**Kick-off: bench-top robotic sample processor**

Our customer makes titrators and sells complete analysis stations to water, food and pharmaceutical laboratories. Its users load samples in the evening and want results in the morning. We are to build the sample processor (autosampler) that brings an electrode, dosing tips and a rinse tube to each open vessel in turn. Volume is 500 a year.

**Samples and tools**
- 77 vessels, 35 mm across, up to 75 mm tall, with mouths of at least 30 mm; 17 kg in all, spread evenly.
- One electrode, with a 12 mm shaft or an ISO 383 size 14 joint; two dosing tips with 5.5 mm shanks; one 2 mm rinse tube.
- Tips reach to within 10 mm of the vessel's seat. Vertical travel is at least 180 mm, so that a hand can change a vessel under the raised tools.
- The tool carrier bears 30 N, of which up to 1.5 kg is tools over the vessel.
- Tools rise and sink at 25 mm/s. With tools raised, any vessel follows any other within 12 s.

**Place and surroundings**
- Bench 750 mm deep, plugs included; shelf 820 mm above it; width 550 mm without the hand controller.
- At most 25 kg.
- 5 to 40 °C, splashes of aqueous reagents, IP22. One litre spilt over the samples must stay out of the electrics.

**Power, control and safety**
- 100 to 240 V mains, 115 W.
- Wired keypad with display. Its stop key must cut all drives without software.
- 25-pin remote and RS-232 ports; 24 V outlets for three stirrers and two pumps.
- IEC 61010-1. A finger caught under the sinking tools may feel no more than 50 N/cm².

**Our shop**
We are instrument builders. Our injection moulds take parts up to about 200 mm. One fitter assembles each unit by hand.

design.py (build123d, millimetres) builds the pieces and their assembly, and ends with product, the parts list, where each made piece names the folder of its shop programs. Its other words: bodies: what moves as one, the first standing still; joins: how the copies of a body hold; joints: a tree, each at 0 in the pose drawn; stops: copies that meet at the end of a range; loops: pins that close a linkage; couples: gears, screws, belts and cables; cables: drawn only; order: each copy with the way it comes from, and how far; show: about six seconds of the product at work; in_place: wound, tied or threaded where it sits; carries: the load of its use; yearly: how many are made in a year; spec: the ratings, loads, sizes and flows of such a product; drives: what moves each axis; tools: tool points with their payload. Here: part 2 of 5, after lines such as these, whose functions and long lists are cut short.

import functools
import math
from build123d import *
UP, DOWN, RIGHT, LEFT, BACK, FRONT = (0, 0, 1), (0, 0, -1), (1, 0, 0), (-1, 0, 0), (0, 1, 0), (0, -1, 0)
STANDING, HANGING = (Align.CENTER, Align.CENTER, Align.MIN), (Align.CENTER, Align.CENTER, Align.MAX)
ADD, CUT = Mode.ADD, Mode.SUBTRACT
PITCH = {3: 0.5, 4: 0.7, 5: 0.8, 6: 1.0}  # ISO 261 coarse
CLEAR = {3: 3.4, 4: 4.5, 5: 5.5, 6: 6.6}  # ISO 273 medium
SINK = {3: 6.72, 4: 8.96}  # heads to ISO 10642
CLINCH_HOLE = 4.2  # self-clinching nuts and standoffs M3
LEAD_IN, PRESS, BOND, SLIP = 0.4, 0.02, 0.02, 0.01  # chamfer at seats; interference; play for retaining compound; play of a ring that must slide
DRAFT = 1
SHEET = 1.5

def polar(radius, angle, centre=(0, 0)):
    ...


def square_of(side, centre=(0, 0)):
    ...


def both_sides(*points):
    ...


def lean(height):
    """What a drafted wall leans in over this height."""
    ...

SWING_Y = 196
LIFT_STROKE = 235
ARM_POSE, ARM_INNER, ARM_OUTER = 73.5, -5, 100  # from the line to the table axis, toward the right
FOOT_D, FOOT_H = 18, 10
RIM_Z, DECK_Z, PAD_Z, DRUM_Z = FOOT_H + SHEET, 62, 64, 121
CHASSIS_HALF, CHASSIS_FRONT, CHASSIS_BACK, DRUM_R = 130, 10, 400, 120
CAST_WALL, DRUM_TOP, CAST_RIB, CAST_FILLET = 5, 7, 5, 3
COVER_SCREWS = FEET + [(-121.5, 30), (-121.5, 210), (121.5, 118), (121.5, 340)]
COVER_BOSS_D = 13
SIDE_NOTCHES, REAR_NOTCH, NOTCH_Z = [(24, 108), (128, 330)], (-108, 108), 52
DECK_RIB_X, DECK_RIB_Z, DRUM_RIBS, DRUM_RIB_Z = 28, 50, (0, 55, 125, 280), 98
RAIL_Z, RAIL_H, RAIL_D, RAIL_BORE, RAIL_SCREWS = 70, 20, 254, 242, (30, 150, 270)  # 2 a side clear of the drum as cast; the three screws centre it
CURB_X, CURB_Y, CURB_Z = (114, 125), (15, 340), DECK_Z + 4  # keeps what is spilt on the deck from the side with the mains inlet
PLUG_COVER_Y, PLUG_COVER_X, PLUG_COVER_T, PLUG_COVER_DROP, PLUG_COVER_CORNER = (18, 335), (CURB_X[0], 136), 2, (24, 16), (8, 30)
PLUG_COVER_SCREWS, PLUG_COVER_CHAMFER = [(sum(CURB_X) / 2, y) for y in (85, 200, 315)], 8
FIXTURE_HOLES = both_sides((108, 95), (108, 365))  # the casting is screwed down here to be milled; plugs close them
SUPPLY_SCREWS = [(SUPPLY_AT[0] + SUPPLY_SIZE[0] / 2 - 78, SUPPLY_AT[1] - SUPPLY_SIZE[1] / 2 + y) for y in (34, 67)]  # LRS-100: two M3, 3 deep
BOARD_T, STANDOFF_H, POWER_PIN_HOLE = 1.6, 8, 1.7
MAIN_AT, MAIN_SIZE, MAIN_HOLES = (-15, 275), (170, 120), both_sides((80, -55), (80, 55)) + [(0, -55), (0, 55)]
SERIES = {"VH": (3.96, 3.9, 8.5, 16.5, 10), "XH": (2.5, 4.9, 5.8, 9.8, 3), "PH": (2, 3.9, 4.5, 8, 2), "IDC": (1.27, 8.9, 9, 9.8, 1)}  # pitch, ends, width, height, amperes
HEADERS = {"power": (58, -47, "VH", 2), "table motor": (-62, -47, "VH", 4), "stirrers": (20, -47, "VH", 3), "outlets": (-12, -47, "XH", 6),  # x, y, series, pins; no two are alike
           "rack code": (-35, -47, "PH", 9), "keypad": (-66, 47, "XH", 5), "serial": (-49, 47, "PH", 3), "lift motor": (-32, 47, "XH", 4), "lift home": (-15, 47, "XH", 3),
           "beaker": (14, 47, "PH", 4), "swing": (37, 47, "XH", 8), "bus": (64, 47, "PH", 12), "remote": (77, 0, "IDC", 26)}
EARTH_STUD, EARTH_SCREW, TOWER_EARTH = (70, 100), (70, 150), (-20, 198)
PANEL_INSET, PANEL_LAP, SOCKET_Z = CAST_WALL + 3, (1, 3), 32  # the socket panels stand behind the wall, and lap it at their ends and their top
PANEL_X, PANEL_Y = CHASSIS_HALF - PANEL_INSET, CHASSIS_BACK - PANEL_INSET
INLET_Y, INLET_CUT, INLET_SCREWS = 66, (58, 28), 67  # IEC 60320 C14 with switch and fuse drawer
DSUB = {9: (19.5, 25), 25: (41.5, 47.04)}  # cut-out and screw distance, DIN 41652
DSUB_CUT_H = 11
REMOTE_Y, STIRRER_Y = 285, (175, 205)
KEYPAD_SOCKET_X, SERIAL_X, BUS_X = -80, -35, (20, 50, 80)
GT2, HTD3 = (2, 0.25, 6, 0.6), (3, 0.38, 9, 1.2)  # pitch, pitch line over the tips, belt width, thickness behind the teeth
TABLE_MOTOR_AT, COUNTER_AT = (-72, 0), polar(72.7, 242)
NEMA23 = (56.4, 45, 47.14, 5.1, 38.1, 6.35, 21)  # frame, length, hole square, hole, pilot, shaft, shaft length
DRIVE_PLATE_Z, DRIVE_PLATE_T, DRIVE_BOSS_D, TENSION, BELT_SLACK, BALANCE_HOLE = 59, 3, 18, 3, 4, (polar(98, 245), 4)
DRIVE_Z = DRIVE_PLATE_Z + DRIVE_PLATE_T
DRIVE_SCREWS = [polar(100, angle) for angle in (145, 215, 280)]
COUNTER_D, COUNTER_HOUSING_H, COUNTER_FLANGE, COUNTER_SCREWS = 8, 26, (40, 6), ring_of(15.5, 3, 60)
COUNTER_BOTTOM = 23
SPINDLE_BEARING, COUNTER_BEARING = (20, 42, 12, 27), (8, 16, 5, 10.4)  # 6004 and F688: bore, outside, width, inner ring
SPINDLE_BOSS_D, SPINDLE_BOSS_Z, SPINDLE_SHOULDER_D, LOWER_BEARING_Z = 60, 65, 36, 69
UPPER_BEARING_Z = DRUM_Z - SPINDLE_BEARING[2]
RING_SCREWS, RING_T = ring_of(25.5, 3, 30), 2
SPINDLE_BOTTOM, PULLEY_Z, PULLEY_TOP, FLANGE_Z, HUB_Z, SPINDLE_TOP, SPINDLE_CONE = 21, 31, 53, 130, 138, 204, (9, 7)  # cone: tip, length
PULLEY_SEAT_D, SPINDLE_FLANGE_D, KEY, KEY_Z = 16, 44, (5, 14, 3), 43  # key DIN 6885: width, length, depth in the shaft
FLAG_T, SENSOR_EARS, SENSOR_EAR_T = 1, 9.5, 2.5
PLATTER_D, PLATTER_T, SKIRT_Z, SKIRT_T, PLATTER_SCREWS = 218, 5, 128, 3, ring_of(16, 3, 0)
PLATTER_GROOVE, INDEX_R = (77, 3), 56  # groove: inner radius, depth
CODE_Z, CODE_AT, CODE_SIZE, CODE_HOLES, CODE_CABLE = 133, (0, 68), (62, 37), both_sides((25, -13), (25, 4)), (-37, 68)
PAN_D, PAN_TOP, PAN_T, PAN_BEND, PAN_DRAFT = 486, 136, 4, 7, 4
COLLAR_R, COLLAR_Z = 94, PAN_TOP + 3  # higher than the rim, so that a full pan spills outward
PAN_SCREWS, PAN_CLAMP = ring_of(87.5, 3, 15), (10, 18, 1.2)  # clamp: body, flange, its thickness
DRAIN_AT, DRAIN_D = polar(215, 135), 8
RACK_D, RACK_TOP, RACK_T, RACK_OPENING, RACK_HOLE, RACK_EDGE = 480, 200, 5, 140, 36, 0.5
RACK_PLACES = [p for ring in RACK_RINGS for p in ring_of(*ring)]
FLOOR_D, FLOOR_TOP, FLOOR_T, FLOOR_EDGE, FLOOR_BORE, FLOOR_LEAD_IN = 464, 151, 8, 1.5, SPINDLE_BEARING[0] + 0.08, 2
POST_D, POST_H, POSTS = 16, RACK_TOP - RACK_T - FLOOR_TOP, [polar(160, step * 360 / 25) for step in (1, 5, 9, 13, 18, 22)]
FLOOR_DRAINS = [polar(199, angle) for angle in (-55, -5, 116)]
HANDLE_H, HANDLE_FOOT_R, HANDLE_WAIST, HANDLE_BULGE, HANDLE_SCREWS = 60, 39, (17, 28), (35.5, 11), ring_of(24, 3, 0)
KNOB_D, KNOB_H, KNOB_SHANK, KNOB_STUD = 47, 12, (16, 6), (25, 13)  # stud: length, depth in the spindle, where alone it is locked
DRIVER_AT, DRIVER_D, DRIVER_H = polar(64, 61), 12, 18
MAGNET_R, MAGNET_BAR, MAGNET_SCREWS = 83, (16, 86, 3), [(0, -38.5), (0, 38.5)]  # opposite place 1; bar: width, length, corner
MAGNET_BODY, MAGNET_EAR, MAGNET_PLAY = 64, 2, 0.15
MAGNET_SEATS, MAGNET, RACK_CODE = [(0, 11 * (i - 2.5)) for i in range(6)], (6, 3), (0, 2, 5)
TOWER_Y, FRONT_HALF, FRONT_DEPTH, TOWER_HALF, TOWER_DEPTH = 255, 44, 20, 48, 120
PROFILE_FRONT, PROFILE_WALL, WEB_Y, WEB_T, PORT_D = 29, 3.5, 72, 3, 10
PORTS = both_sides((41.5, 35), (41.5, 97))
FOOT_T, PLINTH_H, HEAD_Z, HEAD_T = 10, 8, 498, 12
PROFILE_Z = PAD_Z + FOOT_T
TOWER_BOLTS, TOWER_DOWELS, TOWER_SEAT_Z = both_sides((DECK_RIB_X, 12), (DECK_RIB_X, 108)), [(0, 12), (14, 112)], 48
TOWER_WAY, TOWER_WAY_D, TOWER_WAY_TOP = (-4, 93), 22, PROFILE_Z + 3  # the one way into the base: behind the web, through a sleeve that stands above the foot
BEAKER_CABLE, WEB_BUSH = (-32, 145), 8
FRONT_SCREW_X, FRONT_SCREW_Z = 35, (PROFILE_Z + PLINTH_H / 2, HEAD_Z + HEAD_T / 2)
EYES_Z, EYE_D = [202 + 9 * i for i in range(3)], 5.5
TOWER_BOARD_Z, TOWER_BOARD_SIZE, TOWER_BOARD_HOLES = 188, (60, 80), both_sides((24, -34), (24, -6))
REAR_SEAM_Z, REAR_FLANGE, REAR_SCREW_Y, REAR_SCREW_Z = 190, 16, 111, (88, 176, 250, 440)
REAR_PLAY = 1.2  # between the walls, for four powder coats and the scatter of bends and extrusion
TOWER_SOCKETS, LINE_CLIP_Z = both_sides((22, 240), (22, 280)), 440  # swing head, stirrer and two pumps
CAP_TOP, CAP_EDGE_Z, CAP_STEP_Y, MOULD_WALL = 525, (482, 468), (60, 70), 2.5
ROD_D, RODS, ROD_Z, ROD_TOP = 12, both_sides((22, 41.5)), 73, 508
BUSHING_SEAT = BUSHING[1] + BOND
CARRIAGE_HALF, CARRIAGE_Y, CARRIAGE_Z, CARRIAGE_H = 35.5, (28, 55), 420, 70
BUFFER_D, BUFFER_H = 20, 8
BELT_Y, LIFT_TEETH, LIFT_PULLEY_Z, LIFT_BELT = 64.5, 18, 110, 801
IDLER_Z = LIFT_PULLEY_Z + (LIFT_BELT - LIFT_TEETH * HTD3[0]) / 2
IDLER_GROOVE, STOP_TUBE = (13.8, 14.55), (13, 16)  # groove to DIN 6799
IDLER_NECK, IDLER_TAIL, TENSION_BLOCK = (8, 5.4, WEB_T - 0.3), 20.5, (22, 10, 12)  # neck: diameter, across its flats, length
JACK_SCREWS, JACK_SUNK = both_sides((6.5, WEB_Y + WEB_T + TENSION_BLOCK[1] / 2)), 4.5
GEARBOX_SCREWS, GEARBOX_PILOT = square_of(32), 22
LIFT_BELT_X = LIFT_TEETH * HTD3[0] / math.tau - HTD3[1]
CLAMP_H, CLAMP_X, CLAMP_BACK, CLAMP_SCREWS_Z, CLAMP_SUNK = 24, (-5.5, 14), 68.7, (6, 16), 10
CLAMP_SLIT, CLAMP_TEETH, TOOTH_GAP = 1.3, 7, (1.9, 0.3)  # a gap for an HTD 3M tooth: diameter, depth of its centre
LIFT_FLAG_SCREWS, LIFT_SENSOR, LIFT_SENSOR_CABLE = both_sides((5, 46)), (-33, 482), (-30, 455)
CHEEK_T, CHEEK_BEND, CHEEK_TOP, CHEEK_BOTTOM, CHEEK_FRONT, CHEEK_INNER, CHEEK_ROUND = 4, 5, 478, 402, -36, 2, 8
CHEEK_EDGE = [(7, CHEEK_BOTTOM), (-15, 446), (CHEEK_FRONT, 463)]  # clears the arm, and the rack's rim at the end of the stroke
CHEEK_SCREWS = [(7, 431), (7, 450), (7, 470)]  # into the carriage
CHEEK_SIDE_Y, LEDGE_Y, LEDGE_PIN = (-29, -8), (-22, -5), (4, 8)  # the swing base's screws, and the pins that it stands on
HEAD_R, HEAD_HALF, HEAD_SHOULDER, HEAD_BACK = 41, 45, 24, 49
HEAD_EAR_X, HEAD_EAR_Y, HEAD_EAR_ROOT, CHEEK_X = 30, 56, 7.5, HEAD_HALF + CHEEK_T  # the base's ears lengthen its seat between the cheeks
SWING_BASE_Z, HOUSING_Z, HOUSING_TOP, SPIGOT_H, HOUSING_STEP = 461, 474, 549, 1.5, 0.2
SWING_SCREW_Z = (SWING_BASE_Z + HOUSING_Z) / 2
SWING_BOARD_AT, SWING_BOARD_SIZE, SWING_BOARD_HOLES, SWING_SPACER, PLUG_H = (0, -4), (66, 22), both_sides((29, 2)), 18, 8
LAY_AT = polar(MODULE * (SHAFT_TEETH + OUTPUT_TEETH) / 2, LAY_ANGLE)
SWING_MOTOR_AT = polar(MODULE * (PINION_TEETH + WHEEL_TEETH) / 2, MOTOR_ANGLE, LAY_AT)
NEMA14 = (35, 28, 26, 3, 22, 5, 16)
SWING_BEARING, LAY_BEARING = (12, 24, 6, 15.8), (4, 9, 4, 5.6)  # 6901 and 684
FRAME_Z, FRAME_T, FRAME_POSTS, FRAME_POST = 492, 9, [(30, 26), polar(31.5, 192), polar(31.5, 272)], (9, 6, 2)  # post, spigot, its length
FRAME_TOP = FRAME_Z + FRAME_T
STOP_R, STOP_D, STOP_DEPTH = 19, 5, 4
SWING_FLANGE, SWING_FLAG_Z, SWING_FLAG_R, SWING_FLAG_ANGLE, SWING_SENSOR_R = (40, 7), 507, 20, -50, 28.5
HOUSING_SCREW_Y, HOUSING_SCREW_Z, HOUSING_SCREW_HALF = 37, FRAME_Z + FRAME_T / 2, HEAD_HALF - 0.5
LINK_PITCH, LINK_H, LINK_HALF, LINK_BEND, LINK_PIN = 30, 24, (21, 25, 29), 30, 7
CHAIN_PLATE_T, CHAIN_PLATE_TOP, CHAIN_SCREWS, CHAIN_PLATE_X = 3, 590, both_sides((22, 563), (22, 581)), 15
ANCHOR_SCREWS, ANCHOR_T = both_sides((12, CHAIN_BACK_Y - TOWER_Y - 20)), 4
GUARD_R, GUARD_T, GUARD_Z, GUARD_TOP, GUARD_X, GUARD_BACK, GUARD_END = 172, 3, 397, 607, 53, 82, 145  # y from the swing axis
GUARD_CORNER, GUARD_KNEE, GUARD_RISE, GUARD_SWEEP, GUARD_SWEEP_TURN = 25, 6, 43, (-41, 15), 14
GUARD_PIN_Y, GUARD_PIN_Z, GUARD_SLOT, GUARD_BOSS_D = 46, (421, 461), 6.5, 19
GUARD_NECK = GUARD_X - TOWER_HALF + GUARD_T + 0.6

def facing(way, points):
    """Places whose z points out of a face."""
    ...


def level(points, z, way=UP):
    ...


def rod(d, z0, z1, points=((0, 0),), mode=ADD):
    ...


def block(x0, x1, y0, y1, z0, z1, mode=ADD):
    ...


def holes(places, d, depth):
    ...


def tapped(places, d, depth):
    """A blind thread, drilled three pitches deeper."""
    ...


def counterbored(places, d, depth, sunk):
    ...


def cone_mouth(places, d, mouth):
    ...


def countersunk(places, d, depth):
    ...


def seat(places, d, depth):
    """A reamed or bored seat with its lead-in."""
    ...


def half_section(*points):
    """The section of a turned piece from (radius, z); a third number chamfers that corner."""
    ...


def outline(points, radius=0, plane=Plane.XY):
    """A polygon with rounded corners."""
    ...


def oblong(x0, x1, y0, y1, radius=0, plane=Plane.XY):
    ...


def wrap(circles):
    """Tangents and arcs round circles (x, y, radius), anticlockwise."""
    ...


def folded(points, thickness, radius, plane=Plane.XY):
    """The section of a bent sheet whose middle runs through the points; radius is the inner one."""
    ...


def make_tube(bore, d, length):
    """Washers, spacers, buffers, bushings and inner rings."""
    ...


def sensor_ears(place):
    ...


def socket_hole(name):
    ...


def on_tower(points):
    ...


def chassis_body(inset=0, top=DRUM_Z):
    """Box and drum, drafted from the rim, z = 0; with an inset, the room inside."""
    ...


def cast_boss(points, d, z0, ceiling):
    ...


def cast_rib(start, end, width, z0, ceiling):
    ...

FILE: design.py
def chassis_notches():
    """The openings for the three socket panels."""
    height = NOTCH_Z - RIM_Z
    with BuildPart() as notches:
        for y0, y1 in SIDE_NOTCHES:
            extrude(oblong(CHASSIS_HALF - 12, CHASSIS_HALF + 10, y0 - lean(height), y1 + lean(height)), height, taper=DRAFT)
        extrude(oblong(REAR_NOTCH[0] - lean(height), REAR_NOTCH[1] + lean(height), CHASSIS_BACK - 12, CHASSIS_BACK + 10), height, taper=DRAFT)
    return notches.part


def chassis_room(stock=0):
    """The room under the chassis, less bosses and ribs; stock is left on the faces that are milled."""
    deck, roof = DECK_Z - CAST_WALL, DRUM_Z - DRUM_TOP
    with BuildPart() as solid:
        cast_boss([(0, 0)], SPINDLE_BOSS_D, SPINDLE_BOSS_Z, roof)
        tapered(DRIVE_SCREWS, DRIVE_BOSS_D - 3, DRIVE_Z - stock - RIM_Z, DRIVE_Z + 4 - RIM_Z)
        for x, y in DRIVE_SCREWS:
            cast_rib((x, y), (1.2 * x, 1.2 * y), DRIVE_BOSS_D, DRIVE_Z + 3, roof)
        for x, y in COVER_SCREWS[:2]:
            cast_rib((x, y), (1.2 * x, 1.2 * y), COVER_BOSS_D, RIM_Z - 1, roof)
        for x, y in COVER_SCREWS[2:]:
            cast_rib((x, y), (1.2 * x, y), COVER_BOSS_D, RIM_Z - 1, deck)
        cast_boss(on_tower(TOWER_BOLTS), 18, TOWER_SEAT_Z - stock, deck)
        cast_boss([EARTH_SCREW], 12, TOWER_SEAT_Z - stock, deck)
        for x in (-DECK_RIB_X, DECK_RIB_X):
            cast_rib((x, DRUM_R - 1), (x, CHASSIS_BACK - 16), CAST_RIB, DECK_RIB_Z, deck)
        for angle in DRUM_RIBS:
            cast_rib((0, 0), polar(DRUM_R, angle), CAST_RIB, DRUM_RIB_Z, roof)
    with BuildPart() as room:
        add(chassis_body(CAST_WALL, DRUM_Z - DRUM_TOP))
        add(chassis_notches())
        add(solid.part, mode=CUT)
    return room.part


def tower_pad(stock=0):
    with BuildPart() as pad:
        extrude(oblong(-TOWER_HALF - 3, TOWER_HALF + 3, TOWER_Y - 3, TOWER_Y + TOWER_DEPTH + 3, 5, Plane.XY.offset(DECK_Z - RIM_Z - 1)), PAD_Z - DECK_Z + 1 + stock, taper=DRAFT)
    return pad.part


def deck_curb():
    """Runs along the right edge of the deck, and into the drum."""
    (x0, x1), (y0, y1) = CURB_X, CURB_Y
    with BuildPart() as curb:
        extrude(outline([(x1, y0), (x1, y1), (x0, y1), (x0, 70), (95, 60), (105, y0)], 3, Plane.XY.offset(DECK_Z - RIM_Z - 1)), CURB_Z - DECK_Z + 1, taper=DRAFT)
    return curb.part


def make_chassis():
    top, pad = DRUM_Z - RIM_Z, PAD_Z - RIM_Z
    with BuildPart() as chassis:
        add(chassis_body())
        add(tower_pad())
        add(deck_curb())
        add(chassis_room(), mode=CUT)
        seat(level([(0, 0)], top), SPINDLE_BEARING[1], DRUM_Z - LOWER_BEARING_Z)
        holes(level([(0, 0)], top), SPINDLE_SHOULDER_D, top)
        tapped(level(RING_SCREWS, top), 3, 8)
        holes(level([(x + CODE_AT[0], y + CODE_AT[1]) for x, y in CODE_HOLES], top), 3, DRUM_TOP)
        holes(level([CODE_CABLE], top), 10, DRUM_TOP)
        holes(level(PAN_SCREWS, top), 4, DRUM_TOP)
        holes(level(on_tower(TOWER_BOLTS), pad), CLEAR[6], PAD_Z - TOWER_SEAT_Z)
        seat(level(on_tower(TOWER_DOWELS), pad), 5 - PRESS, PAD_Z - DECK_Z + CAST_WALL)
        holes(level(on_tower([TOWER_WAY]), pad), TOWER_WAY_D, PAD_Z - DECK_Z + CAST_WALL)
        tapped(level(PLUG_COVER_SCREWS, CURB_Z - RIM_Z), 3, 5)
        holes(level(FIXTURE_HOLES, DECK_Z - RIM_Z), CLEAR[6], CAST_WALL)
        tapped(level(COVER_SCREWS, 0, DOWN), 4, 10)
        tapped(level(DRIVE_SCREWS, DRIVE_Z - RIM_Z, DOWN), 5, 11)
        tapped(level([EARTH_SCREW], TOWER_SEAT_Z - RIM_Z, DOWN), 4, 9)
    return chassis.part


def side_panel(y, z=SOCKET_Z, x=PANEL_X):
    return Location(Plane((x, y, z), x_dir=BACK, z_dir=RIGHT))


def rear_panel(x, z=SOCKET_Z, y=PANEL_Y):
    return Location(Plane((x, y, z), x_dir=LEFT, z_dir=BACK))


def pair(place, distance, z=0):
    return [place * Location((x, 0, z)) for x in (-distance / 2, distance / 2)]


DSUBS = [(25, side_panel(REMOTE_Y)), (9, rear_panel(KEYPAD_SOCKET_X)), (9, rear_panel(SERIAL_X))]
STIRRER_SOCKETS, BUS_SOCKETS = [side_panel(y) for y in STIRRER_Y], [rear_panel(x) for x in BUS_X]
MAIN_STANDOFFS = [(x + MAIN_AT[0], y + MAIN_AT[1]) for x, y in MAIN_HOLES]


def make_bottom_cover():
    """Three flanges stand behind the chassis' notches and carry the sockets. What runs down the wall drips off the notch's edge, clear of them."""
    bend, (ends, top), lower = 2 * SHEET, PANEL_LAP, Location((0, 0, -FOOT_H))
    height, relief = NOTCH_Z + top - FOOT_H, ends + 2
    with BuildPart() as cover:
        with BuildSketch():
            add(oblong(1 - CHASSIS_HALF, CHASSIS_HALF - 1, CHASSIS_FRONT + 1, CHASSIS_BACK - 1, 5))
            Circle(DRUM_R - 1)
            for y0, y1 in SIDE_NOTCHES:
                add(oblong(PANEL_X - bend - 2, CHASSIS_HALF, y0 - relief, y1 + relief), mode=CUT)
            add(oblong(REAR_NOTCH[0] - relief, REAR_NOTCH[1] + relief, PANEL_Y - bend - 2, CHASSIS_BACK), mode=CUT)
        extrude(amount=SHEET)
        flange = lambda face: [(face - bend - 3, SHEET / 2), (face - SHEET / 2, SHEET / 2), (face - SHEET / 2, height)]
        for y0, y1 in SIDE_NOTCHES:
            extrude(folded(flange(PANEL_X), SHEET, SHEET, Plane.XZ.offset(-y1 - ends)), y1 - y0 + 2 * ends, dir=FRONT)
        extrude(folded(flange(PANEL_Y), SHEET, SHEET, Plane.YZ.offset(REAR_NOTCH[0] - ends)), REAR_NOTCH[1] - REAR_NOTCH[0] + 2 * ends, dir=RIGHT)
        rod(CLEAR[4], 0, SHEET, COVER_SCREWS, CUT)
        rod(CLEAR[3], 0, SHEET, SUPPLY_SCREWS, CUT)
        rod(CLINCH_HOLE, 0, SHEET, MAIN_STANDOFFS, CUT)
        rod(4, 0, SHEET, [EARTH_STUD], CUT)
        with BuildSketch():
            with Locations((0, 55), (0, 355)), GridLocations(9, 0, 13, 1):
                SlotOverall(30, 3, rotation=90)
        extrude(amount=SHEET, mode=CUT)
        with Locations(lower * side_panel(INLET_Y)):
            Box(*INLET_CUT, SHEET, align=HANGING, mode=CUT)
        holes(pair(lower * side_panel(INLET_Y), INLET_SCREWS), CLINCH_HOLE, SHEET)
        for pins, place in DSUBS:
            with Locations(lower * place):
                Box(DSUB[pins][0], DSUB_CUT_H, SHEET, align=HANGING, mode=CUT)
            holes(pair(lower * place, DSUB[pins][1]), 3.1, SHEET)
        holes([lower * place for place in STIRRER_SOCKETS], socket_hole("Outlet socket"), SHEET)
        holes([lower * place for place in BUS_SOCKETS], socket_hole("Bus socket"), SHEET)
    return cover.part


def make_stirrer_rail():
    with BuildPart() as rail:
        revolve(half_section((RAIL_BORE / 2, 0), (RAIL_D / 2, 0, 0.8), (RAIL_D / 2, RAIL_H, 0.8), (RAIL_BORE / 2, RAIL_H, 0.5)), Axis.Z)
        holes(rail_screws(RAIL_D / 2, RAIL_H / 2), 4, 9)
    return rail.part


def rail_screws(radius, z):
    return [Location(Plane((*polar(radius, angle), z), z_dir=(*polar(1, angle), 0))) for angle in RAIL_SCREWS]


def make_plug_cover():
    """Lies on the curb, and roofs the mains inlet and the stirrer and remote plugs; one corner is cut away for the drum."""
    (x0, x1), (y0, y1), (out, drop), (across, along) = PLUG_COVER_X, PLUG_COVER_Y, PLUG_COVER_DROP, PLUG_COVER_CORNER
    with BuildPart() as cover:
        section = [(x0, PLUG_COVER_T / 2), (x1, PLUG_COVER_T / 2), (x1 + out, PLUG_COVER_T / 2 - drop)]
        extrude(folded(section, PLUG_COVER_T, 5, Plane.XZ.offset(-y1)), y1 - y0, dir=FRONT)
        extrude(outline([(x0, y0), (x0 + across, y0), (x0, y0 + along)]), PLUG_COVER_T, mode=CUT)
        eaves = Plane((x1 + out, 0, PLUG_COVER_T / 2 - drop), x_dir=(out, 0, -drop), z_dir=(drop, 0, out))
        with BuildSketch(eaves), Locations((0, y0), (0, y1)):
            RegularPolygon(PLUG_COVER_CHAMFER, 4)
        extrude(amount=PLUG_COVER_T, both=True, mode=CUT)
        rod(CLEAR[4], 0, PLUG_COVER_T, PLUG_COVER_SCREWS, CUT)
    return cover.part


def pan_section(thickness, rim, collar):
    """A trough between the collar and the rim; only its drain pierces it."""
    slope, middle = math.tan(math.radians(PAN_DRAFT)), PAN_T / 2
    outer, inner = PAN_D / 2 - middle - slope * (PAN_TOP - DRUM_Z - middle), COLLAR_R + middle
    return folded([(inner - slope * (collar - middle), collar), (inner, middle), (outer, middle), (outer + slope * (rim - middle), rim)], thickness,
                  PAN_BEND - middle - thickness / 2, Plane.XZ)


def make_drip_pan():
    with BuildPart() as pan:
        revolve(pan_section(PAN_T, PAN_TOP - DRUM_Z + 1, COLLAR_Z - DRUM_Z + 1), Axis.Z)
        revolve(oblong(PAN_D / 2 - 10, PAN_D / 2 + 10, PAN_TOP - DRUM_Z, PAN_TOP, 0, Plane.XZ), Axis.Z, mode=CUT)
        rod(2 * COLLAR_R + 20, COLLAR_Z - DRUM_Z, PAN_TOP, mode=CUT)
        rod(DRAIN_D, 0, PAN_T, [DRAIN_AT], CUT)
    return pan.part


def make_pan_clamp():
    """Stands on the drum inside the pan's collar; it centres the collar, and its flange holds it down."""
    (body, flange, thickness), under = PAN_CLAMP, COLLAR_Z - DRUM_Z
    top, bore = under + thickness, CLEAR[4] / 2
    with BuildPart() as clamp:
        revolve(half_section((bore, 0), (body / 2, 0, 0.3), (body / 2, under), (flange / 2, under), (flange / 2, top, 0.3), (bore, top)), Axis.Z)
        cone_mouth(level([(0, 0)], top), CLEAR[4], SINK[4])
    return clamp.part


def board_blank(width, length, screws, centre=(0, 0), hole=3.2):
    with BuildPart() as board:
        extrude(oblong(centre[0] - width / 2, centre[0] + width / 2, centre[1] - length / 2, centre[1] + length / 2, 2), BOARD_T)
        rod(hole, 0, BOARD_T, screws, CUT)
    return board.part


def make_main_board():
    with BuildPart() as board:
        add(board_blank(*MAIN_SIZE, MAIN_HOLES))
        for x, y, series, pins in HEADERS.values():
            if series == "VH":
                with Locations((x, y, 0)), GridLocations(SERIES[series][0], 0, pins, 1):
                    Cylinder(POWER_PIN_HOLE / 2, BOARD_T, align=STANDING, mode=CUT)
    return board.part


def make_code_board():
    return board_blank(*CODE_SIZE, CODE_HOLES)


# ======== Table drive

TABLE_MOTOR_SCREWS = square_of(NEMA23[2], TABLE_MOTOR_AT)
COUNTER_HOUSING_SCREWS = [(x + COUNTER_AT[0], y + COUNTER_AT[1]) for x, y in COUNTER_SCREWS]


def make_drive_plate():
    """It slides in to take the second belt, and a spring balance in its eye draws it out again; the motor's slots tension the first belt."""
    first = math.degrees(math.atan2(TABLE_MOTOR_AT[1] - COUNTER_AT[1], TABLE_MOTOR_AT[0] - COUNTER_AT[0]))
    second = math.degrees(math.atan2(COUNTER_AT[1], COUNTER_AT[0]))
    with BuildPart() as plate:
        with BuildSketch():
            add(wrap([(-46, 25, 9), (*DRIVE_SCREWS[0], 10), (-99, 22, 9), (-99, -22, 9), (*DRIVE_SCREWS[1], 10), (*polar(95, 245), 9), (*DRIVE_SCREWS[2], 10)]))
            with Locations(COVER_SCREWS[0]):
                Circle(COVER_BOSS_D, mode=CUT)
            with Locations(*[polar((BELT_SLACK - TENSION / 2) / 2, second, screw) for screw in DRIVE_SCREWS]):
                SlotCenterToCenter(BELT_SLACK + TENSION / 2, CLEAR[5], rotation=second, mode=CUT)
            with Locations(*TABLE_MOTOR_SCREWS):
                SlotCenterToCenter(TENSION, CLEAR[4], rotation=first, mode=CUT)
            with Locations(TABLE_MOTOR_AT):
                SlotCenterToCenter(TENSION, NEMA23[4] + 0.5, rotation=first, mode=CUT)
        extrude(amount=DRIVE_PLATE_T)
        rod(COUNTER_BEARING[1] + 4, 0, DRIVE_PLATE_T, [COUNTER_AT], CUT)
        rod(CLEAR[4], 0, DRIVE_PLATE_T, COUNTER_HOUSING_SCREWS, CUT)
        rod(BALANCE_HOLE[1], 0, DRIVE_PLATE_T, BALANCE_HOLE[:1], CUT)
    return plate.part


def make_counter_housing():
    bore, (flange, thickness) = (COUNTER_BEARING[1] + BOND) / 2, COUNTER_FLANGE
    with BuildPart() as housing:
        revolve(half_section((bore, 0, LEAD_IN), (flange / 2, 0, 0.5), (flange / 2, thickness, 0.5), (12, thickness), (12, COUNTER_HOUSING_H, 0.5),
                             (bore, COUNTER_HOUSING_H, LEAD_IN)), Axis.Z)
        rod(4, 0, thickness, COUNTER_SCREWS, CUT)
    return housing.part


def make_countershaft():
    """Hangs from its head; one flat takes both pulleys' set screws."""
    length, radius = DRIVE_Z + COUNTER_HOUSING_H + 1 - COUNTER_BOTTOM, (COUNTER_D - BOND) / 2
    with BuildPart() as shaft:
        revolve(half_section((0, 0), (radius, 0, 0.5), (radius, length), (5, length), (5, length + 3, 0.5), (0, length + 3)), Axis.Z)
        block(COUNTER_D / 2 - 0.5, COUNTER_D, -COUNTER_D, COUNTER_D, 0, DRIVE_PLATE_Z - COUNTER_BOTTOM, CUT)
    return shaft.part


def make_spindle():
    """Origin on its upper bearing, which is pressed on (k6); the lower one slides under its wave washer. The nut's thread is M16 x 1.
    Its cone finds the rack's bore, and its long nose keeps the rack level until the driving pin enters."""
    bearing, pulley, flange = SPINDLE_BEARING[0] / 2, PULLEY_SEAT_D / 2, SPINDLE_FLANGE_D / 2
    sliding, tight, land = bearing - SLIP / 2, bearing + PRESS / 4, -SPINDLE_BEARING[2] - 1
    bottom, step, under, over, top = (z - DRUM_Z for z in (SPINDLE_BOTTOM, PULLEY_TOP, FLANGE_Z, HUB_Z, SPINDLE_TOP))
    nose, (tip, cone) = bearing - 0.02, SPINDLE_CONE
    with BuildPart() as spindle:
        revolve(half_section((0, bottom), (pulley, bottom, 0.8), (pulley, step), (sliding, step, 0.5), (sliding, land - 1), (tight, land), (tight, 0), (13, 0), (13, under),
                             (flange, under, 0.5), (flange, over, 0.5), (nose, over), (nose, top - cone), (tip / 2, top), (0, top)), Axis.Z)
        with BuildSketch(Plane.YZ.offset(pulley - KEY[2])):
            with Locations((0, KEY_Z - DRUM_Z)):
                SlotOverall(KEY[1], KEY[0], rotation=90)
        extrude(amount=KEY[0], mode=CUT)
        rod(4, under, over, PLATTER_SCREWS, CUT)
        tapped(level([(0, 0)], top), 6, KNOB_STUD[1] + 2)
    return spindle.part


def make_sleeve(bore, d, length):
    with BuildPart() as sleeve:
        revolve(half_section((bore / 2, 0), (d / 2, 0, 0.3), (d / 2, length, 0.3), (bore / 2, length)), Axis.Z)
    return sleeve.part


def make_bearing_spacer():
    return make_sleeve(SPINDLE_SHOULDER_D, SPINDLE_BEARING[1] - 0.1, UPPER_BEARING_Z - LOWER_BEARING_Z - SPINDLE_BEARING[2])


def make_preload_sleeve():
    """Presses the wave washer against the lower bearing."""
    return make_sleeve(SPINDLE_BEARING[0] + 0.2, 25, LOWER_BEARING_Z - PULLEY_TOP - 1)


def make_bearing_ring():
    with BuildPart() as ring:
        rod(SPINDLE_BOSS_D + 2, 0, RING_T)
        rod(SPINDLE_SHOULDER_D, 0, RING_T, mode=CUT)
        rod(CLEAR[3], 0, RING_T, RING_SCREWS, CUT)
    return ring.part


def make_platter():
    """Origin on the spindle's flange. The pan's collar rises into its groove, inside the skirt. The index magnet is the table's zero, and has a fixed angle to the driving pin."""
    top, rim, bore, skirt, (groove, depth) = PLATTER_T, PLATTER_D / 2, SPINDLE_BEARING[0] / 2, SKIRT_Z - HUB_Z, PLATTER_GROOVE
    with BuildPart() as platter:
        revolve(half_section((bore, 0, LEAD_IN), (groove, 0), (groove, depth), (rim - SKIRT_T, depth), (rim - SKIRT_T, skirt), (rim, skirt, 0.5), (rim, top, 1),
                             (bore, top, LEAD_IN)), Axis.Z)
        countersunk(level(PLATTER_SCREWS, top), 4, top)
        seat(level([DRIVER_AT], top), 6, top)
        holes(level([(-INDEX_R, 0)], 0, DOWN), MAGNET[0] + 0.1, MAGNET[1])
    return platter.part


def make_driving_pin():
    """Its shank is pressed into the platter."""
    with BuildPart() as pin:
        revolve(half_section((0, -PLATTER_T), (3.015, -PLATTER_T, LEAD_IN), (3.015, 0), (DRIVER_D / 2, 0), (DRIVER_D / 2, DRIVER_H, 1.5), (0, DRIVER_H)), Axis.Z)
    return pin.part


# ======== Rack

def make_rack_plate():
    with BuildPart() as plate:
        with BuildSketch():
            Circle(RACK_D / 2)
            Circle(RACK_OPENING / 2, mode=CUT)
            with Locations(*RACK_PLACES):
                Circle(RACK_HOLE / 2, mode=CUT)
        extrude(amount=RACK_T)
        chamfer(plate.edges().group_by(Axis.Z)[-1], RACK_EDGE)
        countersunk(level(POSTS, RACK_T), 4, RACK_T)
    return plate.part


def magnet_bar_plan(length, play=0):
    width, _, corner = MAGNET_BAR
    return oblong(-width / 2 - play, width / 2 + play, -length / 2 - play, length / 2 + play, corner + play)


def make_rack_floor():
    """Nothing stands out below, so that the rack stands flat on a bench."""
    bar, screws = Location((-MAGNET_R, 0, FLOOR_T)), [(x - MAGNET_R, y) for x, y in MAGNET_SCREWS]
    with BuildPart() as floor:
        rod(FLOOR_D, 0, FLOOR_T)
        chamfer(floor.edges().sort_by(Axis.Z)[-1], FLOOR_EDGE)
        rod(FLOOR_BORE, 0, FLOOR_T, mode=CUT)
        cone_mouth(level([(0, 0)], 0, DOWN), FLOOR_BORE, FLOOR_BORE + 2 * FLOOR_LEAD_IN)
        with BuildSketch(), Locations(DRIVER_AT):  # the driving pin sets only the angle
            SlotCenterToCenter(1, DRIVER_D + 0.1, rotation=math.degrees(math.atan2(DRIVER_AT[1], DRIVER_AT[0])))
        extrude(amount=FLOOR_T, mode=CUT)
        rod(4, 0, FLOOR_T, FLOOR_DRAINS, CUT)
        countersunk(level(POSTS + HANDLE_SCREWS, 0, DOWN), 4, FLOOR_T)
        extrude(magnet_bar_plan(MAGNET_BAR[1], MAGNET_PLAY).moved(bar), MAGNET_EAR, dir=DOWN, mode=CUT)
        extrude(magnet_bar_plan(MAGNET_BODY + 2 * MAGNET_BAR[2], MAGNET_PLAY).moved(bar), FLOOR_T, dir=DOWN, mode=CUT)
        rod(3, 0, FLOOR_T, screws, CUT)
    return floor.part


def make_rack_post():
    with BuildPart() as post:
        revolve(half_section((0, 0), (POST_D / 2, 0, 0.4), (POST_D / 2, POST_H, 0.4), (0, POST_H)), Axis.Z)
        tapped(level([(0, 0)], POST_H) + level([(0, 0)], 0, DOWN), 4, 13)
    return post.part

def make_handle():
    """A bell foot, a waist and a round bulge."""
    (waist, waist_z), (bulge, round_r), bore = HANDLE_WAIST, HANDLE_BULGE, SPINDLE_BEARING[0] / 2 + 0.2
    cove, top = 10, (bulge - round_r, HANDLE_H - round_r)
    with BuildPart() as handle:
        with BuildSketch(Plane.XZ):
            with BuildLine():
                Polyline((top[0], HANDLE_H), (bore, HANDLE_H), (bore, 0), (HANDLE_FOOT_R, 0), (HANDLE_FOOT_R, 2))
                neck = (waist + cove, waist_z)
                TangentArc(polar(cove, 240, neck), (HANDLE_FOOT_R, 2), tangent=polar(1, -30))
                ThreePointArc(polar(cove, 240, neck), (waist, waist_z), polar(cove, 115, neck))
                Line(polar(cove, 115, neck), polar(round_r, -65, top))
                ThreePointArc(polar(round_r, -65, top), (bulge, top[1]), (top[0], HANDLE_H))
            make_face()
        revolve(axis=Axis.Z)
        tapped(level(HANDLE_SCREWS, 0, DOWN), 4, 9.5)
    return handle.part


def make_rack_knob():
    """Its shank reaches down the handle, and screws onto the spindle's stud to clamp the rack."""
    d, length = KNOB_SHANK
    with BuildPart() as knob:
        revolve(half_section((0, -length), (d / 2, -length, 1), (d / 2, 0), (KNOB_D / 2, 0, 0.5), (KNOB_D / 2, KNOB_H, 1.2), (0, KNOB_H)), Axis.Z)
        tapped(level([(0, 0)], -length, DOWN), 6, 12.5)
    return knob.part


def make_magnet_bar():
    """Let into the rack floor, flush with both its faces; origin underneath."""
    width, length, _ = MAGNET_BAR
    with BuildPart() as bar:
        extrude(magnet_bar_plan(length), FLOOR_T)
        for side in (-1, 1):
            block(-width, width, side * MAGNET_BODY / 2, side * length, 0, FLOOR_T - MAGNET_EAR, CUT)
        countersunk(level(MAGNET_SCREWS, FLOOR_T), 3, FLOOR_T)
        holes(level(MAGNET_SEATS, 0, DOWN), MAGNET[0] + 0.1, MAGNET[1])
    return bar.part


# ======== Tower

def on_web(points, z0=0, way=FRONT):
    return facing(way, [(x, WEB_Y + (WEB_T if way == BACK else 0), z - z0) for x, z in points])


def on_sides(points, half, z0=0, ways=(LEFT, RIGHT)):
    return [place for way in ways for place in facing(way, [(way[0] * half, y, z - z0) for y, z in points])]


def on_front(y, z, way=FRONT):
    return facing(way, [(x, y, z) for x in (-FRONT_SCREW_X, FRONT_SCREW_X)])


LIFT_MOTOR_SCREWS = [(x, LIFT_PULLEY_Z + z) for x, z in GEARBOX_SCREWS]
LIFT_SENSOR_PLACE = Location(Plane((LIFT_SENSOR[0], WEB_Y, LIFT_SENSOR[1]), x_dir=DOWN, z_dir=FRONT))
REAR_SCREWS, REAR_HALF = [(REAR_SCREW_Y, z) for z in REAR_SCREW_Z], TOWER_HALF - PROFILE_WALL


@functools.cache
def tower_section():
    """An H with four screw ports, and a land for the guard's pins."""
    inside = TOWER_HALF - PROFILE_WALL
    with BuildSketch() as section:
        add(oblong(inside, TOWER_HALF, PROFILE_FRONT, TOWER_DEPTH))
        add(oblong(0, TOWER_HALF, WEB_Y, WEB_Y + WEB_T))
        add(oblong(inside - 3.5, TOWER_HALF, PORTS[0][1], GUARD_PIN_Y + 6))
        for x, y in PORTS[1::2]:
            add(oblong(x - PORT_D / 2 + 0.3, TOWER_HALF, y - PORT_D / 2, y + PORT_D / 2))
        fillet([v for v in section.vertices() if v.X > 1 and v.Y > PROFILE_FRONT + 0.1 and abs(v.Y - PORTS[0][1] + PORT_D / 2) > 0.1 or v.X == TOWER_HALF], 1)
        for x, y in PORTS[1::2]:
            add(oblong(x - PORT_D, x, y - 1, y + 1), mode=CUT)
            with Locations((x, y)):
                Circle((5 - PITCH[5]) / 2, mode=CUT)
        mirror(about=Plane.YZ)
    return section.sketch


def make_tower_profile():
    length = HEAD_Z - PROFILE_Z
    with BuildPart() as profile:
        extrude(tower_section(), length)
        holes(level(PORTS, length) + level(PORTS, 0, DOWN), 5, 18)
        holes(on_web([(0, LIFT_PULLEY_Z)], PROFILE_Z), GEARBOX_PILOT + 0.1, WEB_T)
        holes(on_web(LIFT_MOTOR_SCREWS + [TOWER_EARTH], PROFILE_Z), CLEAR[4], WEB_T)
        holes(on_web([LIFT_SENSOR_CABLE, BEAKER_CABLE], PROFILE_Z), WEB_BUSH, WEB_T)
        holes(sensor_ears(Location((0, 0, -PROFILE_Z)) * LIFT_SENSOR_PLACE), 3, WEB_T)
        with BuildSketch(Plane.XZ.offset(-WEB_Y)):
            with Locations((0, IDLER_Z - PROFILE_Z)):
                SlotCenterToCenter(4 * TENSION, CLEAR[5], rotation=90)
        extrude(amount=-WEB_T, mode=CUT)
        holes(on_sides(REAR_SCREWS, TOWER_HALF, PROFILE_Z, [LEFT]), CLEAR[3], PROFILE_WALL)
        holes(on_sides(REAR_SCREWS, TOWER_HALF, PROFILE_Z, [RIGHT]), 3, PROFILE_WALL)
        holes(on_sides([(GUARD_PIN_Y, z) for z in GUARD_PIN_Z], TOWER_HALF, PROFILE_Z), 5, PROFILE_WALL + 3.5)
    return profile.part


def tee(front_half, back_half, shoulder, back, radius, z=0):
    """Fills the front cover, and runs on behind it."""
    return outline([(front_half, SHEET), (front_half, shoulder), (back_half, shoulder), (back_half, back), (-back_half, back), (-back_half, shoulder),
                    (-front_half, shoulder), (-front_half, SHEET)],
                   radius, Plane.XY.offset(z))


def make_tower_foot():
    """Ahead of the web no open hole leads down: what comes in at the slots runs out of them again."""
    top, inner = FOOT_T + PLINTH_H, FRONT_HALF - SHEET - 0.3
    with BuildPart() as foot:
        extrude(oblong(-TOWER_HALF - 1, TOWER_HALF + 1, -1, TOWER_DEPTH + 1, 3), FOOT_T)
        extrude(tee(inner, CARRIAGE_HALF - 1.5, FRONT_DEPTH, CARRIAGE_Y[1] - 2, 3.5, FOOT_T), PLINTH_H)
        seat(level(RODS, top), ROD_D, PAD_Z + top - ROD_Z)
        counterbored(level(RODS + PORTS, 0, DOWN), 5, FOOT_T, 5.5)
        tapped(level(TOWER_BOLTS[:2], 0, DOWN), 6, 11)
        rod(6, 0, top, TOWER_BOLTS[2:], CUT)
        rod(5.1, 0, top, TOWER_DOWELS, CUT)
        rod(TOWER_WAY_D, 0, top, [TOWER_WAY], CUT)
        tapped(on_front(SHEET, FRONT_SCREW_Z[0] - PAD_Z), 3, 8)
    return foot.part


def make_tower_head():
    with BuildPart() as head:
        extrude(tee(FRONT_HALF - SHEET - 3.5, TOWER_HALF - 0.5, PROFILE_FRONT - 3, TOWER_DEPTH, 4), HEAD_T)
        rod(ROD_D + 0.03, 0, HEAD_T, RODS, CUT)
        cone_mouth(level(RODS, 0, DOWN), ROD_D + 0.03, ROD_D + 2 * LEAD_IN)
        counterbored(level(PORTS, HEAD_T), 5, HEAD_T, 5.5)
        rod(4, 0, HEAD_T, ANCHOR_SCREWS, CUT)
        counterbored(level(JACK_SCREWS, HEAD_T), 4, HEAD_T, JACK_SUNK)
        tapped(on_front(SHEET, HEAD_T / 2) + on_front(TOWER_DEPTH, HEAD_T / 2, BACK) + facing(BACK, [(0, TOWER_DEPTH, HEAD_T / 2)]), 3, 9)
    return head.part


def channel(half, y0, y1):
    """A U of sheet whose web lies at y0, open toward y1."""
    middle, web = half - SHEET / 2, y0 + math.copysign(SHEET / 2, y1 - y0)
    return folded([(-middle, y1), (-middle, web), (middle, web), (middle, y1)], SHEET, SHEET)


def make_tower_front():
    with BuildPart() as front:
        extrude(channel(FRONT_HALF, 0, FRONT_DEPTH), HEAD_Z + HEAD_T - PROFILE_Z)
        holes(facing(FRONT, [(0, 0, z - PROFILE_Z) for z in EYES_Z]), EYE_D, SHEET)
        holes(facing(FRONT, [(x, 0, TOWER_BOARD_Z + z - PROFILE_Z) for x, z in TOWER_BOARD_HOLES]), CLINCH_HOLE, SHEET)
        for z in FRONT_SCREW_Z:
            holes(on_front(0, z - PROFILE_Z), CLEAR[3], SHEET)
    return front.part


def rear_cover(z0, z1, sockets=()):
    """Its left flange is screwed tight to the wall. The play lies on the right, where the screws are tight in the wall and their ends stand in the flange as pins."""
    with BuildPart() as cover:
        extrude(Pos(-REAR_PLAY / 2, 0) * channel(REAR_HALF - REAR_PLAY / 2, TOWER_DEPTH, TOWER_DEPTH - REAR_FLANGE), z1 - z0)
        holes(on_sides([(y, z) for y, z in REAR_SCREWS if z0 < z < z1], REAR_HALF, z0), CLINCH_HOLE, REAR_PLAY + SHEET)
        for (x, z), name in sockets:
            holes(facing(BACK, [(x, TOWER_DEPTH, z - z0)]), socket_hole(name), SHEET)
    return cover.part


def make_lower_rear_panel():
    return rear_cover(PROFILE_Z + 0.5, REAR_SEAM_Z - 0.5)


def make_upper_rear_panel():
    return rear_cover(REAR_SEAM_Z, HEAD_Z - 0.5, zip(TOWER_SOCKETS, ["Swing socket"] + 3 * ["Outlet socket"]))


def cap_body(inset=0):
    """Origin at its lowest edge; with an inset, the room inside."""
    grow = MOULD_WALL + lean(FRONT_SCREW_Z[1] - CAP_EDGE_Z[1]) + 0.12 - inset
    with BuildPart() as body:
        extrude(oblong(-TOWER_HALF - grow, TOWER_HALF + grow, -grow, TOWER_DEPTH + grow, 4.5 - inset), CAP_TOP - CAP_EDGE_Z[1] - inset, taper=DRAFT)
        fillet(body.faces().sort_by(Axis.Z)[-1].edges(), 3.3 - inset)
    return body.part


def cap_step():
    """What the cap's edge leaves free for the lift's cheeks."""
    rise = CAP_EDGE_Z[0] - CAP_EDGE_Z[1]
    with BuildPart() as step:
        extrude(outline([(-30, 0), (CAP_STEP_Y[1], 0), (CAP_STEP_Y[0], rise), (-30, rise)], 0, Plane.YZ), TOWER_HALF + 30, both=True)
    return step.part


def make_tower_cap(drilled=True):
    top, under = CAP_TOP - CAP_EDGE_Z[1], HEAD_Z + HEAD_T - CAP_EDGE_Z[1]
    with BuildPart() as cap:
        add(cap_body())
        add(cap_body(MOULD_WALL), mode=CUT)
        add(cap_step(), mode=CUT)
        with Locations(*level(ANCHOR_SCREWS, under)):
            Cone(4.2, 4.2 + lean(top - under), top - under - 1, align=STANDING)
            Cone(2.5, 2.5 - lean(top - under), top - under, align=STANDING, mode=CUT)
        if drilled:
            height = FRONT_SCREW_Z[1] - CAP_EDGE_Z[1]
            holes(on_front(-5, height) + on_front(TOWER_DEPTH + 5, height, BACK) + facing(BACK, [(0, TOWER_DEPTH + 5, height)]), CLEAR[3], 8)
    return cap.part


def make_tower_board():
    return board_blank(*TOWER_BOARD_SIZE, TOWER_BOARD_HOLES)


# ======== Lift

def make_stop_tube():
    """Carries the lower buffer."""
    return make_tube(*STOP_TUBE, CARRIAGE_Z - LIFT_STROKE - BUFFER_H - PROFILE_Z - PLINTH_H)


CARRIAGE_SCREWS, LEDGE_PINS = both_sides(*CHEEK_SCREWS), [(y, SWING_BASE_Z - LEDGE_PIN[0] / 2) for y in LEDGE_Y]


def make_carriage():
    front, back = CARRIAGE_Y
    with BuildPart() as carriage:
        block(-CARRIAGE_HALF, CARRIAGE_HALF, front, back, 0, CARRIAGE_H)
        seat(level(RODS, CARRIAGE_H) + level(RODS, 0, DOWN), BUSHING_SEAT, CARRIAGE_H)
        tapped(facing(FRONT, [(x, front, z - CARRIAGE_Z) for x, z in CARRIAGE_SCREWS]), 4, 11)
        counterbored(facing(FRONT, [(0, front, z) for z in CLAMP_SCREWS_Z]), 4, back - front, CLAMP_SUNK)
        tapped(level(LIFT_FLAG_SCREWS, CARRIAGE_H), 3, 7)
    return carriage.part


def make_belt_clamp():
    """The belt's right strand slides into the slit from behind, and its teeth lie in the gaps; the tower's web keeps it there."""
    (gap, sunk), width = TOOTH_GAP, HTD3[2]
    teeth = [CLAMP_H / 2 + HTD3[0] * (i - CLAMP_TEETH // 2) for i in range(CLAMP_TEETH)]
    with BuildPart() as clamp:
        block(*CLAMP_X, CARRIAGE_Y[1], CLAMP_BACK, 0, CLAMP_H)
        holes(facing(BACK, [(LIFT_BELT_X - sunk, CLAMP_BACK, z) for z in teeth]), gap, width)
        block(LIFT_BELT_X, LIFT_BELT_X + CLAMP_SLIT, CLAMP_BACK - width, CLAMP_BACK, 0, CLAMP_H, CUT)
        holes(facing(BACK, [(0, CLAMP_BACK, z) for z in CLAMP_SCREWS_Z]), 4, CLAMP_BACK - CARRIAGE_Y[1])
    return clamp.part


def make_idler_stud():
    """Origin on the web. The flats of its neck run in the web's slot, and hold it while its nut is tightened."""
    collar, (low, high), (neck, flats, length) = WEB_Y - BELT_Y - HTD3[2] / 2 - 1.7, IDLER_GROOVE, IDLER_NECK
    with BuildPart() as stud:
        revolve(half_section((0, -IDLER_TAIL), (2.5, -IDLER_TAIL, 0.5), (2.5, -length), (neck / 2, -length, 0.3), (neck / 2, 0), (5, 0), (5, collar, 0.5), (2.98, collar),
                             (2.98, high + 1.2, 0.3), (0, high + 1.2)), Axis.Z)
        revolve(half_section((2.5, low), (3, low), (3, high), (2.5, high)), Axis.Z, mode=CUT)
        for side in (-1, 1):
            block(-neck, neck, side * flats / 2, side * neck, -length, 0, CUT)
    return stud.part


def make_tension_block():
    """Lies behind the web, round the idler's stud; two screws in the head plate draw it up, and then carry the belt's pull."""
    width, depth, height = TENSION_BLOCK
    with BuildPart() as tensioner:
        Box(width, depth, height)
        holes(facing(BACK, [(0, depth / 2, 0)]), CLEAR[5], depth)
        holes(level([(x, 0) for x, _ in JACK_SCREWS], height / 2), 4, height)
    return tensioner.part


def make_lift_flag():
    """Lies on the carriage; its vane hangs down into the light barrier."""
    vane, (tip, left, right) = WEB_Y - 6.5, (-24, -17, -11.6)
    with BuildPart() as flag_:
        extrude(folded([(55, FLAG_T / 2), (vane, FLAG_T / 2), (vane, -14)], FLAG_T, FLAG_T, Plane.YZ.offset(left)), right - left, dir=RIGHT)
        extrude(outline([(-10, 41), (10, 41), (10, 51), (right, 58), (left, 58), (left, 53), (-10, 48)]), FLAG_T)
        block(tip, left, vane - FLAG_T / 2, vane + FLAG_T / 2, -14, -5)
        rod(CLEAR[3], 0, FLAG_T, LIFT_FLAG_SCREWS, CUT)
    return flag_.part


def make_right_cheek():
    """Reaches from the carriage through the tower's slot, and forward to the swing head; origin at its lower edge."""
    x, y, height = CHEEK_X - CHEEK_T / 2, CARRIAGE_Y[0] - CHEEK_T / 2, CHEEK_TOP - CHEEK_BOTTOM
    with BuildPart() as cheek:
        extrude(folded([(x, CHEEK_FRONT), (x, y), (CHEEK_INNER, y)], CHEEK_T, CHEEK_BEND), height)
        extrude(outline([(CHEEK_FRONT, 0), *[(y, z - CHEEK_BOTTOM) for y, z in CHEEK_EDGE]], 0, Plane.YZ), 2 * CHEEK_X, both=True, mode=CUT)
        fillet(cheek.edges().filter_by(Axis.X).filter_by_position(Axis.Y, CHEEK_EDGE[1][0] - 1, CHEEK_EDGE[0][0] + 1), CHEEK_ROUND)
        holes(facing(FRONT, [(x, CARRIAGE_Y[0] - CHEEK_T, z - CHEEK_BOTTOM) for x, z in CHEEK_SCREWS]), CLEAR[4], CHEEK_T)
        countersunk(facing(RIGHT, [(CHEEK_X, y, SWING_SCREW_Z - CHEEK_BOTTOM) for y in CHEEK_SIDE_Y]), 4, CHEEK_T)
        seat(facing(RIGHT, [(CHEEK_X, y, z - CHEEK_BOTTOM) for y, z in LEDGE_PINS]), LEDGE_PIN[0] - PRESS, CHEEK_T)
    return cheek.part


def make_left_cheek():
    with BuildPart() as cheek:
        add(mirror(make_right_cheek(), Plane.YZ, mode=Mode.PRIVATE))
    return cheek.part


def make_chain_plate():
    """Lies flat: y is the height over the swing base's underside. Its foot stands between the base's ears."""
    foot, half, knee, top = HEAD_EAR_X - HEAD_EAR_ROOT - 0.5, LINK_HALF[2], HOUSING_Z - SWING_BASE_Z + 1, CHAIN_PLATE_TOP - SWING_BASE_Z
    with BuildPart() as plate:
        extrude(outline([(-foot, 0), (foot, 0), (foot, knee), (half, knee + 10), (half, top), (-half, top), (-half, knee + 10), (-foot, knee)], 3), CHAIN_PLATE_T)
        rod(3, 0, CHAIN_PLATE_T, [(x, z - SWING_BASE_Z) for x, z in CHAIN_SCREWS], CUT)
        rod(CLEAR[4], 0, CHAIN_PLATE_T, both_sides((CHAIN_PLATE_X, SWING_SCREW_Z - SWING_BASE_Z)), CUT)
    return plate.part


# ======== Guard

def guard_bends():
    """Directions from the swing axis to the centres of the guard's front left and rear right corners, and their distance from it."""
    reach = GUARD_R - GUARD_CORNER
    left, back = GUARD_CORNER - GUARD_X - GUARD_T, GUARD_BACK - GUARD_CORNER
    return -math.degrees(math.acos(left / reach)), math.degrees(math.asin(back / reach)), reach


def make_guard():
    """An arc round the arm's sweep, with a leg on each side of the tower; origin on the swing axis, at its lower edge."""
    start, end, reach = guard_bends()
    first, last, knee = polar(reach, start), polar(reach, end), (GUARD_X + GUARD_T + GUARD_KNEE, GUARD_BACK + GUARD_KNEE)
    pins, (sweep0, sweep1) = TOWER_Y - SWING_Y + GUARD_PIN_Y, GUARD_SWEEP
    with BuildPart() as guard:
        with BuildSketch():
            with BuildLine():
                for inset in (0, GUARD_T):
                    corner, bend = GUARD_CORNER - inset, GUARD_KNEE + inset
                    Line((first[0] - corner, GUARD_END), (first[0] - corner, first[1]))
                    CenterArc(first, corner, 180, start + 180)
                    CenterArc((0, 0), GUARD_R - inset, start, end - start)
                    CenterArc(last, corner, end, 90 - end)
                    Line((last[0], last[1] + corner), (knee[0], knee[1] - bend))
                    CenterArc(knee, bend, 180, 90)
                    Line((knee[0] - bend, knee[1]), (knee[0] - bend, GUARD_END))
                for side in (-1, 1):
                    Line((side * GUARD_X, GUARD_END), (side * (GUARD_X + GUARD_T), GUARD_END))
            make_face()
        extrude(amount=GUARD_TOP - GUARD_Z)
        with BuildSketch(Plane((0, first[1], 0), x_dir=(*polar(1, -GUARD_SWEEP_TURN), 0), z_dir=(*polar(1, -90 - GUARD_SWEEP_TURN), 0))) as sweep:
            with BuildLine():
                Polyline((-GUARD_R, -1), (GUARD_R / 2, -1), (GUARD_R / 2, 0), (sweep1, 0), (sweep0, GUARD_RISE), (-GUARD_R, GUARD_RISE), close=True)
            make_face()
            fillet(sweep.vertices().filter_by(lambda v: abs(v.X - sweep1) < 1), 70)
            fillet(sweep.vertices().filter_by(lambda v: abs(v.X - sweep0) < 1), 25)
        extrude(amount=GUARD_R, mode=CUT)
        extrude(outline([(first[1], 0), (pins - 25, 0), (first[1] + GUARD_CORNER, GUARD_RISE), (first[1], GUARD_RISE)], 0, Plane.YZ), GUARD_R, dir=LEFT, mode=CUT)
        with BuildSketch(Plane.YZ):
            with Locations((pins, 0)):
                SlotOverall(2 * (GUARD_PIN_Z[1] - GUARD_Z + 2.5), GUARD_SLOT, rotation=90)
        extrude(amount=GUARD_X + GUARD_T, both=True, mode=CUT)
    return guard.part


def make_guard_stud():
    """Origin on the tower's side; M5 at both ends. It is set with thread lock, so that it stays when its nut is undone."""
    boss = GUARD_X - TOWER_HALF
    with BuildPart() as stud:
        revolve(half_section((0, -6), (2.5, -6, 0.5), (2.5, 0), (GUARD_BOSS_D / 2, 0, 0.3), (GUARD_BOSS_D / 2, boss, 0.3), (2.5, boss), (2.5, boss + 10, 0.5), (0, boss + 10)), Axis.Z)
    return stud.part


def make_guard_pin():
    """The guard's slot slides down between its boss and its head."""
    boss, neck = GUARD_X - TOWER_HALF, GUARD_NECK
    with BuildPart() as pin:
        revolve(half_section((0, -6), (2.5, -6, 0.5), (2.5, 0), (GUARD_BOSS_D / 2, 0, 0.3), (GUARD_BOSS_D / 2, boss), (3, boss), (3, neck), (5, neck), (5, neck + 3, 0.6),
                             (0, neck + 3)), Axis.Z)
    return pin.part


# ======== Swing head

def head_plan(inset=0, z=0):
    """Round in front, widening to the cheeks."""
    shoulder, corner = 14, 6
    circles = [(0, 0, HEAD_R), (HEAD_HALF - shoulder, HEAD_SHOULDER, shoulder), (HEAD_HALF - corner, HEAD_BACK - corner, corner)]
    return wrap([(x, y, r - inset) for x, y, r in circles + [(-x, y, r) for x, y, r in circles[:0:-1]]]).moved(Location((0, 0, z)))


def head_side_screws(half, z):
    return on_sides([(y + TOWER_Y - SWING_Y, z) for y in CHEEK_SIDE_Y], half)


def make_swing_base():
    top, spigot = HOUSING_Z - SWING_BASE_Z + SPIGOT_H, HOUSING_Z - SWING_BASE_Z
    middle, (_, post_spigot, post_depth) = SWING_SCREW_Z - SWING_BASE_Z, FRAME_POST
    with BuildPart() as base:
        with BuildSketch():
            add(head_plan())
            add(oblong(-HEAD_HALF, HEAD_HALF, HEAD_SHOULDER, HEAD_EAR_Y, 2))
            add(oblong(-HEAD_EAR_X, HEAD_EAR_X, HEAD_BACK, 2 * HEAD_BACK, HEAD_EAR_ROOT), mode=CUT)
        extrude(amount=spigot)
        extrude(head_plan(MOULD_WALL + 0.25), top)
        seat(level([(0, 0)], 0, DOWN), SWING_BEARING[1] - PRESS, SWING_BEARING[2])
        rod(SWING_BEARING[1] - 4, 0, top, mode=CUT)
        seat(level([LAY_AT], top), LAY_BEARING[1] + BOND, LAY_BEARING[2] + SPIGOT_H)
        holes(level([LAY_AT], top), LAY_BEARING[1] - 2, LAY_BEARING[2] + SPIGOT_H + 1)
        holes(level(FRAME_POSTS, top), post_spigot, post_depth + 0.5)
        rod(3, 0, top, FRAME_POSTS, CUT)
        with BuildSketch(Plane.XY.offset(top)):  # the stop pin meets the slot's ends just past the range
            with BuildLine(mode=Mode.PRIVATE):
                sweep = CenterArc((0, 0), STOP_R, ARM_INNER - 90, ARM_OUTER - ARM_INNER)
            SlotArc(sweep, STOP_D + 0.7)
        extrude(amount=-STOP_DEPTH, mode=CUT)
        tapped(head_side_screws(HEAD_HALF, middle), 4, 9.5)
        tapped(facing(BACK, [(x, HEAD_BACK, middle) for x in (-CHAIN_PLATE_X, CHAIN_PLATE_X)]), 4, 9.5)
    return base.part


SWING_SENSOR_PLACE = Location(polar(SWING_SENSOR_R, SWING_FLAG_ANGLE + ARM_OUTER - 90), SWING_FLAG_ANGLE + ARM_OUTER)
SWING_MOTOR_SCREWS = square_of(NEMA14[2], SWING_MOTOR_AT)
FRAME_INSET = MOULD_WALL + lean(FRAME_TOP - HOUSING_Z) + 0.03


def make_gear_frame():
    _, post_spigot, post_depth = FRAME_POST
    with BuildPart() as frame:
        extrude(head_plan(FRAME_INSET + 0.6), FRAME_T)
        extrude(oblong(FRAME_INSET - HEAD_HALF, HEAD_HALF - FRAME_INSET, HEAD_SHOULDER, HEAD_BACK - 6, 1), FRAME_T)
        seat(level([(0, 0)], FRAME_T), SWING_BEARING[1] - PRESS, SWING_BEARING[2])
        rod(SWING_BEARING[1] - 4, 0, FRAME_T, mode=CUT)
        seat(level([SWING_MOTOR_AT], FRAME_T), NEMA14[4], 2)
        rod(12, 0, FRAME_T, [SWING_MOTOR_AT], CUT)
        seat(level([LAY_AT], 0, DOWN), LAY_BEARING[1] + BOND, LAY_BEARING[2])
        holes(level([LAY_AT], 0, DOWN), LAY_BEARING[1] - 2, LAY_BEARING[2] + 1)
        counterbored(level(SWING_MOTOR_SCREWS, 0, DOWN), 3, FRAME_T, FRAME_T / 2)
        holes(level(FRAME_POSTS, 0, DOWN), post_spigot, post_depth + 0.5)
        rod(CLEAR[3], 0, FRAME_T, FRAME_POSTS, CUT)
        holes(sensor_ears(Location((0, 0, FRAME_T)) * SWING_SENSOR_PLACE) + level(SWING_BOARD_HOLES, FRAME_T), 3, FRAME_T)
        tapped(on_sides([(HOUSING_SCREW_Y, FRAME_T / 2)], HEAD_HALF - FRAME_INSET), 3, 7)
    return frame.part


def make_swing_board():
    """The chain's cable, the motor, the home sensor and the tool socket each plug in here."""
    return board_blank(*SWING_BOARD_SIZE, SWING_BOARD_HOLES, SWING_BOARD_AT)


def make_frame_post():
    """Its spigots set the frame to the base."""
    (d, spigot, depth), length, bore = FRAME_POST, FRAME_Z - HOUSING_Z - SPIGOT_H, 3.2 / 2
    fit = spigot / 2 - 0.015
    with BuildPart() as post:
        revolve(half_section((bore, -depth), (fit, -depth, 0.3), (fit, 0), (d / 2, 0), (d / 2, length), (fit, length), (fit, length + depth, 0.3), (bore, length + depth)), Axis.Z)
    return post.part


def housing_body(inset=0):
    with BuildPart() as body:
        extrude(head_plan(inset or HOUSING_STEP), HOUSING_TOP - HOUSING_Z - inset, taper=DRAFT)
        fillet(body.faces().sort_by(Axis.Z)[-1].edges(), 4 - inset)
    return body.part
